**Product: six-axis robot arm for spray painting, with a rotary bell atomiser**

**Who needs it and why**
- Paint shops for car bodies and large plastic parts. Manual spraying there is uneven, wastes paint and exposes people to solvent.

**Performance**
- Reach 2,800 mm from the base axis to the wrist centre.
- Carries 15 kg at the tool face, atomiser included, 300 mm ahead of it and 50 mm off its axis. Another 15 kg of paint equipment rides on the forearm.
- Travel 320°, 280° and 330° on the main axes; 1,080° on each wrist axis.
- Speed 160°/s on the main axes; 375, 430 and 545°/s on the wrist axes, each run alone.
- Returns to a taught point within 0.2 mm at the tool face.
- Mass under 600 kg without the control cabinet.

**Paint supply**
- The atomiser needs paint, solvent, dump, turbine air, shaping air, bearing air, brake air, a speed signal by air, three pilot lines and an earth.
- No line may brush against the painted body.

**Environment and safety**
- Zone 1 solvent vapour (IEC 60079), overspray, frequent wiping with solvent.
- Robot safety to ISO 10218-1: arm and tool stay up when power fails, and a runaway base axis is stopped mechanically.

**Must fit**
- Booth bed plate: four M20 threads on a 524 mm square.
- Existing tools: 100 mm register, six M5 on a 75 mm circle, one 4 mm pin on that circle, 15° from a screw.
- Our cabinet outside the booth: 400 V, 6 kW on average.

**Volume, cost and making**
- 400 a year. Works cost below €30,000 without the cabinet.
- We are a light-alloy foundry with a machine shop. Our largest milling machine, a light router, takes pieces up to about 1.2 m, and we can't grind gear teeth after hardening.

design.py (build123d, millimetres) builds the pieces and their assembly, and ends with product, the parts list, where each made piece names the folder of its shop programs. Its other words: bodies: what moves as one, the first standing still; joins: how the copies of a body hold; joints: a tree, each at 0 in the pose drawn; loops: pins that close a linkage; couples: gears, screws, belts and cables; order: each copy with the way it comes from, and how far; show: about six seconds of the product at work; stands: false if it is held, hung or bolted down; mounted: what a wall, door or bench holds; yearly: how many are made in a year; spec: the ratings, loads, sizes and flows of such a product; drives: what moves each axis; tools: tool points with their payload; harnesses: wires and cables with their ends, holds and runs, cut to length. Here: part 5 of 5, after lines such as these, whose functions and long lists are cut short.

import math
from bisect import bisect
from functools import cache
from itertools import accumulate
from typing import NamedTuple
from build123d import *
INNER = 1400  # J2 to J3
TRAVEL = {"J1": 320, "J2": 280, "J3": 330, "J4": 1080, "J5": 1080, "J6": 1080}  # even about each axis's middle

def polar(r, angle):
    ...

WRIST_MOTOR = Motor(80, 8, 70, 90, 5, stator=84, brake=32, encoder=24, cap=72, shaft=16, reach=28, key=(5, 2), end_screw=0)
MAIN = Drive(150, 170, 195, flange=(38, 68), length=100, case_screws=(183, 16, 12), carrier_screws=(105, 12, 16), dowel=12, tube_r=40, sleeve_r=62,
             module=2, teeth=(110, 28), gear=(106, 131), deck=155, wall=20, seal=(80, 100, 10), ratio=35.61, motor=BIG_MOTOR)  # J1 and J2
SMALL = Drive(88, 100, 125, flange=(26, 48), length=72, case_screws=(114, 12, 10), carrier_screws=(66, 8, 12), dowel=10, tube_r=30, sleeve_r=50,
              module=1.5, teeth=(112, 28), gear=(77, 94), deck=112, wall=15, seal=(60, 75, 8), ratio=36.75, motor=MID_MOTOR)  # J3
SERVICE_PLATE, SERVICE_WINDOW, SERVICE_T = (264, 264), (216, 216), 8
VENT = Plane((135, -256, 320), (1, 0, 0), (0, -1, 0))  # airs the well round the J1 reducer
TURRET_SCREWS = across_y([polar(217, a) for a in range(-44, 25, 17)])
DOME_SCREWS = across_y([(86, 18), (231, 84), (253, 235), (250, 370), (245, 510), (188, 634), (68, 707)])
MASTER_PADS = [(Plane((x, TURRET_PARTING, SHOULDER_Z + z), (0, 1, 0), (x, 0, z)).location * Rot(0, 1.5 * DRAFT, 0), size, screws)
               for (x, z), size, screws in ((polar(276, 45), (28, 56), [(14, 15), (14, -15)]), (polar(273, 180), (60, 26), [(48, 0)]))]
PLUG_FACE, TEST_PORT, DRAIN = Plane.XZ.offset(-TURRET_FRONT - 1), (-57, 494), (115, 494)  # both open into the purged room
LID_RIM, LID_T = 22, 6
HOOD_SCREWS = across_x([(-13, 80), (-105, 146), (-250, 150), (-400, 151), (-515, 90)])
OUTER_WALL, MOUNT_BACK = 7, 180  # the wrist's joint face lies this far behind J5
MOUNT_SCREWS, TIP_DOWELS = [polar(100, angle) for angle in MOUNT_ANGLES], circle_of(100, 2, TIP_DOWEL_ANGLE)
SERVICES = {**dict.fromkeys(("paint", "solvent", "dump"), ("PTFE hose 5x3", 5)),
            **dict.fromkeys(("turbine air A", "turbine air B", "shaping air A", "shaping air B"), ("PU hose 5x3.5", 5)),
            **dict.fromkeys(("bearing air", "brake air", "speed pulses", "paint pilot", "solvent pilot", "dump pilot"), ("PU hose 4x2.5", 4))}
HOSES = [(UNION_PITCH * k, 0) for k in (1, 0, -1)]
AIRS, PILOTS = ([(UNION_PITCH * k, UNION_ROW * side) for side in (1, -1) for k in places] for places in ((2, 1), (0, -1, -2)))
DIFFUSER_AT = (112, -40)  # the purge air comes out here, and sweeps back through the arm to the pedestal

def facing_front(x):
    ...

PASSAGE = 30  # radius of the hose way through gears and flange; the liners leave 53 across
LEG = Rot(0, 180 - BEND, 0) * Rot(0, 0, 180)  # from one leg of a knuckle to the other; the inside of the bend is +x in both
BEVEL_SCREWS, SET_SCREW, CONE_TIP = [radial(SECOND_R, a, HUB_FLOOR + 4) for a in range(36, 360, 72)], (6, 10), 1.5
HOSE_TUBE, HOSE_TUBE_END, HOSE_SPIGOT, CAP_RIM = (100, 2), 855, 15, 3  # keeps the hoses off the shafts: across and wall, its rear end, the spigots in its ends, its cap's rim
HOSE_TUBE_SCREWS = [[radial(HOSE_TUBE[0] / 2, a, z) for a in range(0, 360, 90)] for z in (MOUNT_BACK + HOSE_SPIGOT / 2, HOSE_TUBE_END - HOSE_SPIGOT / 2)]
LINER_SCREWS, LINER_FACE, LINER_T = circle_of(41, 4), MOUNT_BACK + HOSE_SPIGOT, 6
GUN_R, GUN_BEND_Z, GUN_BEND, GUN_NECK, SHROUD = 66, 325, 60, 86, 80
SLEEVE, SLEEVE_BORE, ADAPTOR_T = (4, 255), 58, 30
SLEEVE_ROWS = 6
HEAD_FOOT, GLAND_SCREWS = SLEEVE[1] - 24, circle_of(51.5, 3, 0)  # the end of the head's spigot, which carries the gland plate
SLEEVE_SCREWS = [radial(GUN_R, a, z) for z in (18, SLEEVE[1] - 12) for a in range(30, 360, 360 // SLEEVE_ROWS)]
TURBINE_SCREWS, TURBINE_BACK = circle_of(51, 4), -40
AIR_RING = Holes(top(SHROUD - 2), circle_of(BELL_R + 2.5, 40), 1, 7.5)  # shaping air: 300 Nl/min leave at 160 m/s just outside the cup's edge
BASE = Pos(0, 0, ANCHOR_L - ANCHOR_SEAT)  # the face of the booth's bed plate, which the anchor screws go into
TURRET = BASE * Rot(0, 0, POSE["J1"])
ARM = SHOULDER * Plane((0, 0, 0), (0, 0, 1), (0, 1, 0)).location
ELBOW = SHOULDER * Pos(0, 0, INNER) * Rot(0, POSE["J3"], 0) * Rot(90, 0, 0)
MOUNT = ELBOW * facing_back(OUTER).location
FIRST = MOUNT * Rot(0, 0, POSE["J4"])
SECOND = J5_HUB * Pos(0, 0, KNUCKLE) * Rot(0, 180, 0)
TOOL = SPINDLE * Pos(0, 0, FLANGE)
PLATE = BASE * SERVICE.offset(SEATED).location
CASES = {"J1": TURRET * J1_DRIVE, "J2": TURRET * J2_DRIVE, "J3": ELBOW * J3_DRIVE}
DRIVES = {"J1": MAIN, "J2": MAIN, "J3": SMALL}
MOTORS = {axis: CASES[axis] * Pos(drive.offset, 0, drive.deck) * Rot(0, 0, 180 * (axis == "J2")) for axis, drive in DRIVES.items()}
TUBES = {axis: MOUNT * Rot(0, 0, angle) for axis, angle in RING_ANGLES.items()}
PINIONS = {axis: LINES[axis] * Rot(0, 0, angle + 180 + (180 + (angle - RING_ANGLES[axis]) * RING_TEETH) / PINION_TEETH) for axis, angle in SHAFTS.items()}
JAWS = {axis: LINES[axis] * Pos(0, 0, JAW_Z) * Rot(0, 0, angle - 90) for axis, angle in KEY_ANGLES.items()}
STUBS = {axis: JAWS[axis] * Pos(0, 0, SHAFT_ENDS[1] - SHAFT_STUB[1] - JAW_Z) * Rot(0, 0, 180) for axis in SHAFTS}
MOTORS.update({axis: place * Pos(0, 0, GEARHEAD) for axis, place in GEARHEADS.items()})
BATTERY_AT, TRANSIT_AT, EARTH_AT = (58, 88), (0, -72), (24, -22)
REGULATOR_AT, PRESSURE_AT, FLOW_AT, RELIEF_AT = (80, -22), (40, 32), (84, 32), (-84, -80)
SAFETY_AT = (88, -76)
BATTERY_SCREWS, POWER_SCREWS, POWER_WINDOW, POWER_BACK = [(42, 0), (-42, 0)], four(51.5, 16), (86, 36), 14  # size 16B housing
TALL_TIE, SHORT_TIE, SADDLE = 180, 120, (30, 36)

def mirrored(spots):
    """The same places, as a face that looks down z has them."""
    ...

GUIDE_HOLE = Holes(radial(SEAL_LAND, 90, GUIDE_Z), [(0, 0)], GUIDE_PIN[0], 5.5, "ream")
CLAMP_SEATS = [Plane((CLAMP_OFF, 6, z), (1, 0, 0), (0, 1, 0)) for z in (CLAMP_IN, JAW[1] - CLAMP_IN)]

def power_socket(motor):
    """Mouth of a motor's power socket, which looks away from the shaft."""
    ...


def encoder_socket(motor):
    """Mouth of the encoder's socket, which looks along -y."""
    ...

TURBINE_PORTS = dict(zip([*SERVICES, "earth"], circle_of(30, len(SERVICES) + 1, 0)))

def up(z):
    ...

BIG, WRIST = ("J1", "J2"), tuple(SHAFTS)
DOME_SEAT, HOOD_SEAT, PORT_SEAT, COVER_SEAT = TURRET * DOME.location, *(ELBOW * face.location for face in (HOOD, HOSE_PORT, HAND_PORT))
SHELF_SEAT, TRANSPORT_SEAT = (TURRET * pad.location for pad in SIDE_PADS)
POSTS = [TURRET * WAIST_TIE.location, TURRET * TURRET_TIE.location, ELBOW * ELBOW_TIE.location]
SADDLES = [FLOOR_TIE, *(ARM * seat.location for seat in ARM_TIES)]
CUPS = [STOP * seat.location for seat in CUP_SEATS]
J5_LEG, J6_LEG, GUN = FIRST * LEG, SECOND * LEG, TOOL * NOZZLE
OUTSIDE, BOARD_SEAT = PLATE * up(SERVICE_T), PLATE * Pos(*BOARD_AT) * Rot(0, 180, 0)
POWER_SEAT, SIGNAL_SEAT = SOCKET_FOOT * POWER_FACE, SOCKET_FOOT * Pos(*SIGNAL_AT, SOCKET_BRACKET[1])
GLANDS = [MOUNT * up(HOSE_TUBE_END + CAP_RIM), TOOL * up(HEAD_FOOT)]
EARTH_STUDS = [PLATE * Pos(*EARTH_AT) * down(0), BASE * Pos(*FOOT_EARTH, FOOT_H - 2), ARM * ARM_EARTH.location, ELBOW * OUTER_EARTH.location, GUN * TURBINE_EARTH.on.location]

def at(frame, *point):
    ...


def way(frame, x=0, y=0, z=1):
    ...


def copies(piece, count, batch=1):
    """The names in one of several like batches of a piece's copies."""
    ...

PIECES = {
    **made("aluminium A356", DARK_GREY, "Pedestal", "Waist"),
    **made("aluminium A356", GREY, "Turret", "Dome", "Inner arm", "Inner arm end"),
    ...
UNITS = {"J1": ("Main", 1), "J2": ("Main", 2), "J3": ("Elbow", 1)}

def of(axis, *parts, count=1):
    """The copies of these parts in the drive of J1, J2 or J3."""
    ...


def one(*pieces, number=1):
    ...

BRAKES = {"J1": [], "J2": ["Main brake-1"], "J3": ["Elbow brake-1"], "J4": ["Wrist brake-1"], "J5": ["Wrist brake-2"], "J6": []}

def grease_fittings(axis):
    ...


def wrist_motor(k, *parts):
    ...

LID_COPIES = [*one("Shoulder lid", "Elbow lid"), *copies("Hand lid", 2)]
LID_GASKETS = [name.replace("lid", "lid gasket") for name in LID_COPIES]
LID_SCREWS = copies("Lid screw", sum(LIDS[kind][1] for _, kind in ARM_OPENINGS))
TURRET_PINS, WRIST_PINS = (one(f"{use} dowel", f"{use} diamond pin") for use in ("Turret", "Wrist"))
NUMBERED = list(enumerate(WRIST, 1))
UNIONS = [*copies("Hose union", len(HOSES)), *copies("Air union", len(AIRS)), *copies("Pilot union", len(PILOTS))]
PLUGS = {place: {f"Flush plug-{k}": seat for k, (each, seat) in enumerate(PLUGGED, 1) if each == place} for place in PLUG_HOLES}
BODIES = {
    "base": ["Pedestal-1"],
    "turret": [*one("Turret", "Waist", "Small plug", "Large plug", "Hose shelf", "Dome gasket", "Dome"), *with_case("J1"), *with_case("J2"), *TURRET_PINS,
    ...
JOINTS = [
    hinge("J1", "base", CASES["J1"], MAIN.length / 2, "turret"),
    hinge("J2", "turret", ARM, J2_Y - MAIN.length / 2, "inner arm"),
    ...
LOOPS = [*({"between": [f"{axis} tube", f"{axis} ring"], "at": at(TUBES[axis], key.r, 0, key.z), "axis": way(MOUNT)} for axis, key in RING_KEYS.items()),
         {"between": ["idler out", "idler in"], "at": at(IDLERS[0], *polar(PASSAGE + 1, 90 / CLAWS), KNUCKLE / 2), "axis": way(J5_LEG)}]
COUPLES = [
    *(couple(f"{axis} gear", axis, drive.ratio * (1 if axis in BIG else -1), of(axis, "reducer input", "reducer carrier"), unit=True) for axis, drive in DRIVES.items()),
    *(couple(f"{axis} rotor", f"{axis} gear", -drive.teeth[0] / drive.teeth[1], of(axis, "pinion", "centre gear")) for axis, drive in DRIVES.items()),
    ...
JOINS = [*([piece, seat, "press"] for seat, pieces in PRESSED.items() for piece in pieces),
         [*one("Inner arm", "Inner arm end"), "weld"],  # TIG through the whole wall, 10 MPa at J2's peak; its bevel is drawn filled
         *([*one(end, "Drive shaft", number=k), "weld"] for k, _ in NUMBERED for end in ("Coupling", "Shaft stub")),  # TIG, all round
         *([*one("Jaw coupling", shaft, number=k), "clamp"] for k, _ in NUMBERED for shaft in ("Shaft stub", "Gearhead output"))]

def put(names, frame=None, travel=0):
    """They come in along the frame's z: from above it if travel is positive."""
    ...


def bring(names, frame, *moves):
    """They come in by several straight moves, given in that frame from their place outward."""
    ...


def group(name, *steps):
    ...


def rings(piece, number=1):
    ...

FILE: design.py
def fit_reducer(axis):
    frame, drive = CASES[axis], DRIVES[axis]
    return [group(f"{axis} cable tube", put(of(axis, "cable tube")), put(of(axis, "tube O-ring")) | {"in_place": "opened"}),
            group(f"{axis} reducer", put(of(axis, "reducer carrier", "reducer case", "reducer input")), put(f"@{axis} cable tube", frame, -200), put(of(axis, "tube screw", count=4), frame, -40),
                  put(of(axis, "centre gear"), frame, 80), put(of(axis, "gear screw", count=6), frame, 80), put(of(axis, "carrier O-ring"), frame, -20),
                  put(of(axis, "case O-ring")) | {"in_place": "opened"}),
            put(f"@{axis} reducer", frame, -250), put(of(axis, "case screw", count=drive.case_screws[1]), frame, -120), put(of(axis, "shaft seal"), frame, 400),
            put(grease_fittings(axis) + of(axis, "motor O-ring"), frame, 60)]


def fit_motor(axis, travel):
    frame = MOTORS[axis]
    return [group(f"{axis} motor", put(of(axis, "stator", "rotor", "encoder") + BRAKES[axis]), *(put(of(axis, part), frame, -60) for part in ("pinion", "end washer", "end screw"))),
            put(f"@{axis} motor", frame, travel), put(of(axis, "motor screw", count=4), frame, travel)]


def fit_wrist_motor(k):
    """The motor farthest from the cover is fitted with the bulkhead, the other two through the cover's opening; all three can be changed through it."""
    return [bring(wrist_motor(k, "stator", "rotor", "encoder") + BRAKES[WRIST[k - 1]], MOUNT, (0, 0, WRIST_MOTOR.reach + 3), (0, -250 if k == 3 else 250, 0)),
            put(copies("Wrist motor screw", 4, k), MOUNT, 165)]


def fit_tie(name, batch, travel):
    seat, screw = (POSTS[batch - 1], "Post screw") if "post" in name else (SADDLES[batch - 1], "Tie screw")
    return [put(name, seat, travel), put(copies(screw, 2, batch), seat, travel)]


def fit_earth(k, travel):
    return [put(name, EARTH_STUDS[k - 1], travel) for name in one("Earth washer", "Earth screw", number=k)]


def fit_key(name, shaft):
    return bring([name], shaft, (5, 0, 0), (0, 0, 50))


def fit_carrier(axis, frame, travel):
    return [put(of(axis, part, count=DRIVES[axis].carrier_screws[1]), frame, travel) for part in ("carrier washer", "carrier screw")]


def fit_plugs(place):
    return [put(name, seat, 30) for name, seat in PLUGS[place].items()]


def fit_liner(k, frame, drop):
    """In through the knuckle's bearing housing, and then up into its neck."""
    return [group(f"liner {k}", put(f"Bend liner-{k}"), put(copies("Liner O-ring", 2, k)) | {"in_place": "opened"}),
            bring([f"@liner {k}"], frame, (0, 0, -drop), way(LEG, 0, 0, 120))]


def fit_gland(k, piece):
    return group(piece.lower(), put(f"{piece}-1"), put(f"Hose gland-{k}", GLANDS[k - 1], 30), put(f"Gland nut-{k}", GLANDS[k - 1], -30))


def tube_screws_in(row):
    return [put(name, MOUNT * seat.location, 80) for name, seat in zip(copies("Hose tube screw", 4, row + 1), HOSE_TUBE_SCREWS[row])]


def sleeve_screws_in(first):
    return [put(f"Sleeve screw-{k + 1}", TOOL * SLEEVE_SCREWS[k].location, 30) for k in range(first, first + SLEEVE_ROWS)]


FLOOR = Location()
ORDER = [
    put("Pedestal-1"), put(of("J1", "dowel", "diamond pin"), FLOOR, 100),
    put("Stop dowel-1", FLOOR, 50), *fit_plugs("pedestal"), put("Stop block-1", FLOOR, 40), put(copies("Stop screw", 2), FLOOR, 120),
    *(put(name, seat, 80) for k, seat in enumerate(CUPS, 1) for name in one("Crush cup", "Cup screw", "Buffer", number=k)),
    group("turret", put("Waist-1"), *fit_reducer("J1"), put(TURRET_PINS, FLOOR, 40), *fit_tie("Tall tie post-1", 1, 220), put("Turret-1", FLOOR, 250),
          put(copies("Turret screw", len(TURRET_SCREWS)), FLOOR, -200)),
    put("@turret", FLOOR, 150), *fit_carrier("J1", FLOOR, -340),
    group("sockets", put("Socket bracket-1"), put("Signal socket-1", FLOOR, 30), put("Signal nut-1", FLOOR, -100), put("Power socket-1", FLOOR, 50), put(copies("Power screw", 4), FLOOR, 60)),
    group("floor plate", put("Floor plate-1"), *fit_tie("Tie saddle-1", 1, 60), put("@sockets", FLOOR, 60), put(copies("Bracket screw", 2), FLOOR, 150)),
    put("Floor gasket-1", FLOOR, -40), put("@floor plate", FLOOR, -170), put(copies("Floor screw", 8), FLOOR, -40),
    put(copies("Anchor washer", 4), FLOOR, 80), put(copies("Anchor screw", 4), FLOOR, 100), *fit_earth(2, 60),
    put("Vent tube-1", VENT.location, 40), put(one("Small plug", "Large plug"), TURRET * PLUG_FACE.location, 40),
    put("Hose shelf-1", SHELF_SEAT, 40), put(copies("Shelf screw", 2), SHELF_SEAT, 90), put(copies("Transport screw", 2), TRANSPORT_SEAT, 60),
    put(copies("Pad screw", 2), TURRET * MASTER_PADS[0][0], 30), put("Pad screw-3", TURRET * MASTER_PADS[1][0], 30),
    *fit_motor("J1", 900), *fit_reducer("J2"), *fit_motor("J2", 400), *fit_tie("Tall tie post-2", 2, 400),
    group("inner arm", put("Inner arm-1"), put("Inner arm end-1", ARM * facing_front(0).location, 40), put(of("J2", "dowel", "diamond pin") + of("J3", "dowel", "diamond pin"), ARM, -80), *fit_tie("Tie saddle-2", 2, 160), *fit_tie("Tie saddle-3", 3, 160),
          *fit_earth(3, 160), *fit_plugs("inner arm")),
    put("@inner arm", ARM, 200), *fit_carrier("J2", ARM, 220),
    group("elbow", put("Elbow housing-1"), *fit_reducer("J3"), *fit_motor("J3", 300), *fit_tie("Short tie post-1", 3, 250), put("Purge diffuser-1", ELBOW, 250)),
    put("@elbow", ELBOW, 200), *fit_carrier("J3", ARM, 180),
    group("wrist motors", put("Bulkhead-1"), put(["Root dowel-1", "Root diamond pin-2"], MOUNT, 40), put("Root diamond pin-1", MOUNT, -40),
          *(step for k, axis in NUMBERED for step in (put(one("Gearhead case", "Gearhead output", "Gearhead input", number=k), MOUNT, 250), put(copies("Gearhead screw", 4, k), MOUNT, -60),
                                                      put(f"Jaw coupling-{k}", MOUNT, -60), put(copies("Clamp screw", 2, k), JAWS[axis] * CLAMP_SEATS[0].location, 40))),
          *fit_wrist_motor(3)),
    put("@wrist motors", MOUNT, -250), *fit_wrist_motor(1), *fit_wrist_motor(2), put("Outer arm-1", MOUNT, -80), put(copies("Root screw", 8), MOUNT, -80),
    *(group(f"{axis} shaft", put(f"Drive shaft-{k}"), put(f"Coupling-{k}", MOUNT, -30), put(f"Shaft stub-{k}", MOUNT, 30), fit_key(f"Stub key-{k}", STUBS[axis])) for k, axis in NUMBERED),
    group("J6 spindle", put("J6 spindle-1"), put(rings("J6"), J6_LEG, 30), put(copies("Gear dowel", 2), J6_LEG, 30)),
    group("idler in", put("Idler bevel-1"), put("Idler shim-2", J5_LEG, 40), put(rings("Bevel", 2), J5_LEG, 40), put("Idler sleeve-1", J5_LEG, 40)),
    group("idler out", put("Idler bevel-2"), put("Idler shim-3", SECOND, 40), put(rings("Bevel", 3), SECOND, 40)),
    group("J5 hub", put("J5 bevel-1"), put(rings("J5"), J5_LEG, 50), put("@idler in", J5_LEG, -60), put("@idler out", J5_LEG, 50)),
    group("second knuckle", put("Second knuckle-1"), put("J5 wear sleeve-1", SECOND, 40), put("Guide pin-1", SECOND * GUIDE_HOLE.on.location, 20), *fit_liner(2, SECOND, 12),
          put("J5 seal-1", SECOND, 40), put("J5 ring nut-1", SECOND, 40), put("@J5 hub", SECOND, 70),
          *(put(f"Bevel screw-{k}", SECOND * seat.location, 20) for k, seat in enumerate(BEVEL_SCREWS, 1)), *fit_plugs("second"),
          put("@J6 spindle", J6_LEG, 70), put("J6 ring nut-1", J6_LEG, 40), put("J6 seal-1", J6_LEG, 40), put("Tool flange-1", J6_LEG, 40), put(copies("Flange screw", 6), J6_LEG, 60), put("Tool diamond pin-1", J6_LEG, 30)),
    group("J6 tube", put("J6 tube-1"), put("Idler shim-1", MOUNT, 160), put(rings("Bevel"), MOUNT, 160)),
    group("J5 tube", put("J5 tube-1"), put("Tube shim-1", MOUNT, 100), put(rings("Tube", 1), MOUNT, 100), put("J4 ring gear-1", MOUNT, 100), put(rings("Tube", 2), MOUNT, 60),
          put("Tube shim-2", MOUNT, 60), fit_key("J5 key-1", TUBES["J5"]), put("J5 ring gear-1", MOUNT, 60),
          put("@J6 tube", MOUNT, -160), put(rings("Core"), MOUNT, 60), put("Idler shim-4", MOUNT, 60), fit_key("J6 key-1", TUBES["J6"]), put("J6 ring gear-1", MOUNT, 60)),
    group("gear plate", put("Gear plate-1"), *(put(rings("Pinion", k), MOUNT, -30) for k, _ in NUMBERED), put("Bore seal-1", MOUNT, -30), put(WRIST_PINS, MOUNT, 40)),
    fit_gland(1, "Hose tube cap"), fit_gland(2, "Gland plate"),
    group("wrist", put("First knuckle-1"), put("J4 wear sleeve-1", MOUNT, 40),
          put("J4 seal-1", MOUNT, 50), put("Mount cap-1", MOUNT, 50), put(rings("J4"), MOUNT, 40), put("@J5 tube", MOUNT, 80), put(copies("Neck pin", 4), MOUNT, 130), put(copies("Neck screw", 12), MOUNT, 130),
          put("Wrist mount-1", MOUNT, 130), put(copies("Cap screw", 8), MOUNT, 140), put(copies("Needle bearing", 3), MOUNT, 110), put([f"{axis} pinion-1" for axis in WRIST], MOUNT, 110),
          put("@gear plate", MOUNT, 80), *(fit_key(f"Pinion key-{k}", PINIONS[axis]) for k, axis in NUMBERED), put("Bore liner-1", MOUNT, 160),
          put(copies("Liner screw", 4), MOUNT, 60), *fit_liner(1, FIRST, 19), put("@second knuckle", J5_LEG, 100), *fit_plugs("first"), *fit_plugs("mount"),
          *(put(f"@{axis} shaft", MOUNT, 60) for axis in WRIST), put("Hose tube-1", MOUNT, 880), *tube_screws_in(0), put("@hose tube cap", MOUNT, 220), *tube_screws_in(1)),
    put("@wrist", MOUNT, -900), *(bring([f"Mount screw-{k}"], MOUNT, (0, 0, -110), (2 * x, 2 * y, 0)) for k, (x, y) in enumerate(mirrored(MOUNT_SCREWS), 1)),
    *fit_earth(4, 220), *fit_plugs("outer arm"),  # once the couplings' front clamp screws have been tightened through their holes
    put("Applicator adaptor-1", TOOL, 40), put(copies("Adaptor screw", 6), TOOL, 60),
    put("Applicator sleeve-1", TOOL, 60), *sleeve_screws_in(0),
    group("head", put("Applicator head-1"), put("@gland plate", TOOL, -50), put(copies("Gland plate screw", len(GLAND_SCREWS)), TOOL, -40)),
    put("@head", TOOL, 60), *sleeve_screws_in(SLEEVE_ROWS),
    group("atomiser", put(one("Air turbine", "Bell cup")), put("Nose O-ring-1") | {"in_place": "opened"}, *fit_earth(5, 30)),
    put("@atomiser", GUN, 70), put(copies("Turbine screw", 4), GUN, 110), put("Shroud-1", GUN, 110),
    group("hose plate", put("Hose plate-1"), *(put(name, PORT_SEAT, 30) for name in UNIONS)),
    put("@hose plate", PORT_SEAT, 50), put(copies("Hose plate screw", 4), PORT_SEAT, 40), put("Port cover-1", COVER_SEAT, 30), put(copies("Hose plate screw", 4, 2), COVER_SEAT, 40),
    group("service plate", put("Service plate-1"), *(put(name, PLATE, 70) for name in one("Pressure switch", "Flow switch", "Relief valve", "Safety socket", "Purge regulator", "Cable transit", "Battery box")),
          put(copies("Socket screw", 6), PLATE, 70), *fit_earth(1, 30), put(copies("Board spacer", 4), PLATE, -30),
          put("Encoder board-1", PLATE, -30), put(copies("Board screw", 4), PLATE, -30)),
    put("Service gasket-1", PLATE, 40), put("@service plate", PLATE, 80), put(copies("Service screw", 8), PLATE, 80),
    put(LID_GASKETS, ARM, 20), put(LID_COPIES, ARM, 20), put(LID_SCREWS, ARM, 40),
    put("Elbow gasket-1", HOOD_SEAT, 200), put("Elbow cover-1", HOOD_SEAT, 200), put(copies("Cover screw", len(HOOD_SCREWS)), HOOD_SEAT, 200),
    put("Dome gasket-1", DOME_SEAT, 250), put("Dome-1", DOME_SEAT, 250), put(copies("Dome screw", len(DOME_SCREWS)), DOME_SEAT, 250),
]

# ================================================================ wiring
# The controller stands in a cabinet of its own, with the mains breaker, the six current-limiting servo amplifiers, the brake outputs, the purge control with its barriers, and the stop button.
#   Its two cables enter unbroken by the sealed transit, and plug in inside the purged pedestal. Only intrinsically safe contacts lie outside it.
#   The stop button ramps all axes down and then cuts the amplifiers. Without power, their normally closed relays short each motor through resistors:
#   this stops J1 and J6. J2 to J5, which carry weight, have holding brakes; the load's 7.4 N m about J6 is left to the friction of its seals and gears.
#   400 V, three phases and earth from each amplifier, by the power socket: J1 and J2 14 A (4 mm2, on the 40 A poles), J3 6 A (1.5), J4 to J6 2 A (0.75);
#   2.6 times as much for the 0.3 s of speeding up. They are loose fine-stranded cores, which bear the joints' twist.
#   Earth: turret and elbow by their motors' cores; service plate and inner arm by a wire and stud each; the pedestal by the stud on its foot;
#   the atomiser, which works without high voltage, by a wire from the outer arm, and with it the cup, shroud and head.
#   90 V from four brake outputs, 0.4 A each at most, by the power socket: the brakes of J2 to J5 (0.5), which close without it.
#   5 V, 0.75 A, by the signal socket and the encoder board's 1.1 A fuse: six encoders, each with its data pair to the amplifier (6 x 0.14, screened).
#   Each screen goes by pin 7 and the board's brass spacers to the earthed service plate; that of the signal socket's lead is clamped in the socket's shell.
#   6 V from the battery box, through the board's resistor and three diodes: keeps the encoders counting while the cabinet is off.
#   The pressure and flow switches go in blue sleeves and by a socket of their own to the barriers, which allow no power until the housings are purged.
# The paint pump, colour changer and air valves belong to the booth, whose installer leads their hoses by the shelf and the elbow's bosses to the unions at the outer arm's root.
def encoder_nets(axis):
    return ["+5V", "GND", "BACKUP", f"{axis}_REQ", f"{axis}_NREQ", "GND", "SCREEN"]


CONTROL_NETS = ["+5V_IN", "GND", *(net for axis in TRAVEL for net in encoder_nets(axis)[3:5])]
POWER_CABLES = {"J1": (4, 14), "J2": (4, 14), "J3": (1.5, 6), **{axis: (0.75, 2) for axis in WRIST}}  # mm2, amps
STATORS = {**{axis: of(axis, "stator")[0] for axis in UNITS}, **{axis: wrist_motor(k, "stator")[0] for k, axis in NUMBERED}}


def end(on, by, frame, point, out=(0, 0, 1), row=(1, 0, 0), **more):
    return {"on": on, "by": by, "at": at(frame, *point), "out": way(frame, *out), "row": way(frame, *row), **more}


def behind_plate(on, by, spot, depth, **more):
    return end(on, by, OUTSIDE, (*spot, -depth), (0, 0, -1), **more)


def motor_ends(axis):
    frame, label = MOTORS[axis], {"keyed": "by its label and its length"}
    if axis in WRIST:
        x = WRIST_MOTOR.square / 2 + 5
        return {f"{axis} power": end(STATORS[axis], "Mini-Fit 2x3" if BRAKES[axis] else "Mini-Fit 2x2", frame, (x + 2, 10, 50), row=(0, 1, 0), **label),
                f"{axis} encoder": end(STATORS[axis], "Micro-Fit 2x4", frame, (x + 2, -10, 50), row=(0, 1, 0), **label)}
    motor = DRIVES[axis].motor
    return {f"{axis} power": end(STATORS[axis], "M23 6", frame, power_socket(motor), row=(0, 1, 0), **label, **({"exit": way(frame, 1, 0, 0)} if axis == "J2" else {})),
            f"{axis} encoder": end(of(axis, "encoder")[0], "M12 8", frame * up(motor.stator + motor.brake * bool(BRAKES[axis])), encoder_socket(motor), (0, -1, 0), (0, 0, 1),
                                   exit=way(frame, 1 if axis == "J2" else -1, 0, 0), **label)}


def tie(number):
    """A cable tie through the eyes of a saddle or post."""
    name = [*copies("Tie saddle", 3), *copies("Tall tie post", 2), "Short tie post-1"][number]
    frame, clear = (SADDLES + POSTS)[number], (15, 12, 12, 15, 14, 12)[number]
    if number < len(SADDLES):
        return {"tie": name, "at": at(frame, SADDLE[0] - 14, 0, SADDLE[1] + clear), "along": way(frame, 1, 0, 0)}
    return {"tie": name, "at": at(frame, clear, 0, (TALL_TIE if "Tall" in name else SHORT_TIE) - 12), "along": way(frame)}


def motor_wires(k, axis):
    size, amps = POWER_CABLES[axis]
    phases = [[f"{axis}_{phase}", f"power.{4 * k + pin}", f"{axis} power.{pin}", f"{size} mm2 flex 600 V {colour}", amps] for pin, (phase, colour) in enumerate(zip("UVW", ("brown", "black", "grey")), 1)]
    brake = [[f"{axis}_BRAKE{pole}", f"power.{22 + 2 * k + pin}", f"{axis} power.{4 + pin}", f"0.5 mm2 flex 600 V {colour}", 0.4] for pin, pole, colour in ((1, "+", "red"), (2, "-", "blue"))]
    return [*phases, ["PE", f"power.{4 * k + 4}", f"{axis} power.4", f"{size} mm2 flex 600 V green-yellow"], *(brake if BRAKES[axis] else [])]


def encoder_cable(axis):
    colours = ("red", "black", "orange", "white", "blue", "grey", "screen")
    return {"kind": "6x0.14 screened robot cable", "from": f"{axis} board", "to": f"{axis} encoder",
            "cores": [[net, str(pin), str(pin), colour, 0.12 if pin < 3 else 0.01] for pin, (net, colour) in enumerate(zip(encoder_nets(axis), colours), 1)]}


def braided(*via):
    return {"via": list(via), "cover": "braid"}


# Free lengths: from the last tie to each motor's power and encoder plug, and from the board to the breakout.
LEADS = {"J1": (230, 145, 140), "J2": (200, 260, 135), "J3": (230, 175, 140), "J4": (200, 210, 118), "J5": (245, 245, 135), "J6": (245, 265, 130)}
LAST_TIES = {"J1": "waist", "J2": "shoulder"}
J1_WAY, J2_WAY, J3_WAY = CASES.values()
ARM_HARNESS = {
    "name": "Arm", "after": "Service gasket-1",
    "ends": {"power": end("Power socket-1", "lead", POWER_SEAT, (0, 0, -POWER_BACK), (0, 0, -1)),
             "air": behind_plate("Purge regulator-1", "fitting", REGULATOR_AT, 20),
             "arm earth": end("Earth screw-3", "ring M6", EARTH_STUDS[2], (0, 0, 1.6), (0, 1, 0), (0, 0, 1)),
             "diffuser": end("Purge diffuser-1", "fitting", POSTS[2], (*DIFFUSER_AT, 35)),
             **{f"{axis} board": {"board": "Encoder board-1", "ref": f"J{k + 2}", "keyed": "by its label"} for k, axis in enumerate(TRAVEL)},
             **{name: plug for axis in TRAVEL for name, plug in motor_ends(axis).items()}},
    "holds": {"floor": tie(0), "waist": tie(3), "shoulder": tie(4), "lower arm": tie(1), "upper arm": tie(2), "elbow": tie(5),
              "signals": {"at": at(BASE, -205, 40, 170), "along": [0.3, -0.1, -1]}},
    # The runs from the service plate have a loop, so that it can be drawn out and unplugged.
    "runs": [{"via": ["power", 390, at(BASE, -10, -115, 55), at(BASE, -90, -130, 58), at(BASE, -170, -85, 62), at(BASE, -178, -25, 70), "floor"], "cover": "ties"}, ["air", 360, "floor"],
             *([f"{axis} board", LEADS[axis][2], "signals"] for axis in TRAVEL), {"via": ["signals", 230, "floor"], "cover": "ties"},
             braided("floor", 765, at(BASE, -35, 0, 110), at(J1_WAY, 0, 0, -60), at(J1_WAY, 0, 0, MAIN.deck), "waist"),
             {"via": ["waist", 585, "shoulder"], "cover": "ties"},
             braided("shoulder", 915, at(J2_WAY, 0, 0, MAIN.deck), at(J2_WAY), at(ARM, 40, 0, 215), at(ARM, 200, 0, 230), "lower arm"),
             {"via": ["lower arm", 345, "upper arm"], "cover": "ties"}, ["lower arm", 230, at(EARTH_STUDS[2], 105, 40, 40), at(EARTH_STUDS[2], 40, 70, 15), "arm earth"],
             braided("upper arm", 890, at(ARM, INNER - 140, 0, 255), at(ARM, INNER - 30, 0, 240), at(J3_WAY), at(J3_WAY, 0, 0, SMALL.deck), "elbow"),
             *({"via": [LAST_TIES.get(axis, "elbow"), length, f"{axis} {plug}"], **({"cover": "braid"} if axis == "J1" or plug == "power" else {})}  # J1's leads pass the post's edge
               for axis in TRAVEL for plug, length in zip(("power", "encoder"), LEADS[axis])),
             ["elbow", 230, at(ELBOW, 20, 20, 110), "diffuser"]],
    "cables": [*map(encoder_cable, TRAVEL), {"kind": "PU hose 6x4", "d": 6, "from": "air", "to": "diffuser"}],
    "wires": [*(wire for k, axis in enumerate(TRAVEL) for wire in motor_wires(k, axis)), ["PE", "power.33", "arm earth.1", "2.5 mm2 flex green-yellow"]],
}
COLOURS = {"+5V_IN": "red", "BAT": "red", "GND": "black"}
SIGNAL_HARNESS = {
    "name": "Signal", "after": "Service gasket-1",
    "ends": {"socket": end("Signal socket-1", "lead", SIGNAL_SEAT, (0, 0, -12), (0, 0, -1)), "board": {"board": "Encoder board-1", "ref": "J1"}},
    "runs": [["socket", 450, at(BASE, -105, -80, 55), at(BASE, -145, -60, 110), at(BASE, -130, 10, 175), at(BASE, -170, 90, 195), "board"]],
    "cables": [{"kind": "14x0.25 screened twisted-pair cable", "from": "socket", "to": "board",
                "cores": [[net, str(pin), str(pin), COLOURS.get(net, "white" if pin % 2 else "blue"), 0.75 if pin < 3 else 0.02] for pin, net in enumerate(CONTROL_NETS, 1)]}],
}
BATTERY_HARNESS = {
    "name": "Battery", "after": "Board screw-1", "runs": [{"via": ["box", 100, "board"], "cover": "twisted"}],
    "ends": {"box": behind_plate("Battery box-1", "lead", BATTERY_AT, SERVICE_T + 4), "board": {"board": "Encoder board-1", "ref": "J8"}},
    "wires": [[net, f"box.{pin}", f"board.{pin}", f"AWG24 {COLOURS[net]}", 0.02] for pin, net in enumerate(("BAT", "GND"), 1)],
}


def switch_harness(name, spot, side, length):
    """An intrinsically safe loop, from a purge switch to its side of the safety socket."""
    return {"name": name, "after": "Board screw-1", "runs": [{"via": ["switch", length, "socket"], "cover": "blue sleeve"}],
            "ends": {"switch": behind_plate(f"{name} switch-1", "lead", spot, 14), "socket": behind_plate("Safety socket-1", "solder", (SAFETY_AT[0] + 3.5 * side, SAFETY_AT[1]), 12)},
            "wires": [[f"{name.upper()}_{pole}", f"switch.{pin}", f"socket.{pin}", "AWG24 blue", 0.01] for pin, pole in enumerate("AB", 1)]}


# The atomiser's lines lie loose and greased in the hose tube and in the lined way through the wrist. A gland grips them at each end, so that no twist or pull reaches a fitting.
# The length between the glands bears one axis's whole travel, and the controller keeps the wind-up, the sum of J4, J5 and J6, within that. The slack lies as a long helix in the tube.
TWIST_LENGTH, SLACK_R, SLACK_TURNS, SLACK_SPAN = 1430, 36, 2, (HOSE_TUBE_END - 40, LINER_FACE + 15)
SLACK_PITCH = (SLACK_SPAN[0] - SLACK_SPAN[1]) / SLACK_TURNS
SLACK = [at(MOUNT, *polar(SLACK_R * min(1, 2 * turn, 2 * (SLACK_TURNS - turn)), 360 * turn - 90), SLACK_SPAN[0] - SLACK_PITCH * turn) for turn in (k / 8 for k in range(1, 8 * SLACK_TURNS))]
WRIST_WAY = [at(MOUNT, 0, 0, MOUNT_BACK), *(at(leg, 0, 0, PASSAGE) for leg in (MOUNT, J5_LEG, SECOND, J6_LEG)), at(TOOL, 0, 0, ADAPTOR_T)]
TAILS = {"union": (190, 202, 215, 182, 192, 182, 192, 204, 216, 230, 204, 216, 230),  # free lengths outside the glands
         "port": (145, 146, 150, 155, 162, 168, 172, 173, 172, 168, 162, 155, 150)}
WRIST_HARNESS = {
    "name": "Atomiser", "after": "@hose tube cap",
    "ends": {**{f"{name} union": end(union, "fitting", PORT_SEAT, (*spot, LID_T - 10), (0, 0, -1)) for name, union, spot in zip(SERVICES, UNIONS, HOSES + AIRS + PILOTS)},
             **{f"{name} port": end("Air turbine-1", "fitting", GUN, (*TURBINE_PORTS[name], TURBINE_BACK), (0, 0, -1)) for name in SERVICES},
             "arm stud": end("Earth screw-4", "ring M6", EARTH_STUDS[3], (0, 0, 1.6), (1, 0, 0), (0, 0, 1)),
             "turbine stud": end("Earth screw-5", "ring M6", EARTH_STUDS[4], (0, 0, 1.6), (*polar(1, 210), 0), (0, 0, 1))},
    "holds": {name: {"by": f"Hose gland-{k}", "at": at(seat, 0, 0, 6), "along": way(seat, 0, 0, onward)} for k, (name, seat, onward) in enumerate(zip(("root", "head"), GLANDS, (-1, 1)), 1)},
    "runs": [*([f"{name} union", length, "root"] for name, length in zip(SERVICES, TAILS["union"])), ["arm stud", 160, "root"],
             ["root", TWIST_LENGTH, *SLACK, *WRIST_WAY, "head"],
             *(["head", length, f"{name} port"] for name, length in zip(SERVICES, TAILS["port"])), ["head", 150, "turbine stud"]],
    "cables": [{"kind": kind, "d": d, "from": f"{name} union", "to": f"{name} port"} for name, (kind, d) in SERVICES.items()],
    "wires": [["PE", "arm stud.1", "turbine stud.1", "1.5 mm2 flex green-yellow"]],
}
HARNESSES = [
    SIGNAL_HARNESS,
    BATTERY_HARNESS,
    switch_harness("Pressure", PRESSURE_AT, -1, 150),
    switch_harness("Flow", (FLOW_AT[0], FLOW_AT[1] - 6), 1, 135),
    {"name": "Earth", "after": "Service gasket-1", "runs": [["socket", 355, at(BASE, -70, -112, 80), at(BASE, -200, -120, 110), at(BASE, -270, -55, 150), "stud"]],
     "wires": [["PE", "socket.1", "stud.1", "2.5 mm2 flex green-yellow"]],
     "ends": {"socket": end("Power socket-1", "lead", POWER_SEAT, (-36, -12, -POWER_BACK), (0, 0, -1)),
              "stud": end("Earth screw-1", "ring M6", PLATE, (*EARTH_AT, -1.6), (1, 0, 0), (0, 0, -1), after="Earth screw-1")}},
    ARM_HARNESS,
    WRIST_HARNESS,
]

product = {
    "name": "Six-axis painting robot with rotary bell",
    "yearly": 400,
    "pieces": PIECES,
    "bodies": BODIES,
    "joins": JOINS,
    "joints": JOINTS,
    "loops": LOOPS,
    "couples": COUPLES,
    "drives": [  # rated: motor torque x ratio x 0.8 through a reducer, or x 0.9 and less through the wrist; peak: what reducer or teeth bear
        {"joint": "J1", "by": of("J1", "stator", "rotor"), "rated": 3000, "peak": 7800, "speed": 160, "brake": False},
        {"joint": "J2", "by": of("J2", "stator", "rotor"), "rated": 3000, "peak": 7800, "speed": 160, "brake": True},
        {"joint": "J3", "by": of("J3", "stator", "rotor"), "rated": 940, "peak": 2450, "speed": 160, "brake": True},
        {"joint": "J4", "by": wrist_motor(1, "stator", "rotor"), "rated": 104, "peak": 250, "speed": 375, "brake": True},
        {"joint": "J5", "by": wrist_motor(2, "stator", "rotor"), "rated": 100, "peak": 200, "speed": 430, "brake": True, "with": "J4"},
        {"joint": "J6", "by": wrist_motor(3, "stator", "rotor"), "rated": 40, "peak": 100, "speed": 545, "brake": False, "with": "J5"},  # and with J4
    ],
    "tools": [{"on": "Tool flange-1", "at": at(TOOL), "payload_kg": 15}],  # the rating includes the applicator, and holds 300 out and 50 off the axis
    "harnesses": HARNESSES,
    "order": ORDER,
    "show": [{"move": {"J1": -50, "J2": 25, "J3": -55, "J4": 25, "J5": 45, "J6": -40, "bell": 360}, "seconds": 1.5},
             {"move": {"J1": 10, "J2": 25, "J3": -55, "J4": -25, "J5": -45, "J6": 40, "bell": 1080}, "seconds": 1.5, "steady": True},
             {"move": {"J1": 10, "J2": 32, "J3": -35, "J4": -25, "J5": -45, "J6": 40, "bell": 1260}, "seconds": 0.5},
             {"move": {"J1": -50, "J2": 32, "J3": -35, "J4": 25, "J5": 45, "J6": -40, "bell": 1980}, "seconds": 1.5, "steady": True},
             {"move": {"J1": 0, "J2": 0, "J3": 0, "J4": 0, "J5": 0, "J6": 0, "bell": 2160}, "seconds": 1.5}],
    "stands": False,
    "mounted": ["Pedestal-1", *copies("Anchor screw", 4)],  # screwed to the booth's bed plate; unbolted, it would tip with its arm out
    "spec": {"grams": 524000, "volts": 400, "watts": 6000,
             "flows": [{"of": "paint", "bar": 4, "in": at(GUN, *TURBINE_PORTS["paint"], TURBINE_BACK + 2), "out": at(GUN, 0, 0, 60), "bore": 3},
                       {"of": "air", "bar": 2, "in": at(GUN, *TURBINE_PORTS["shaping air A"], TURBINE_BACK + 2), "out": at(GUN, *AIR_RING.at[0], SHROUD - 3), "bore": 0.8}]},
}
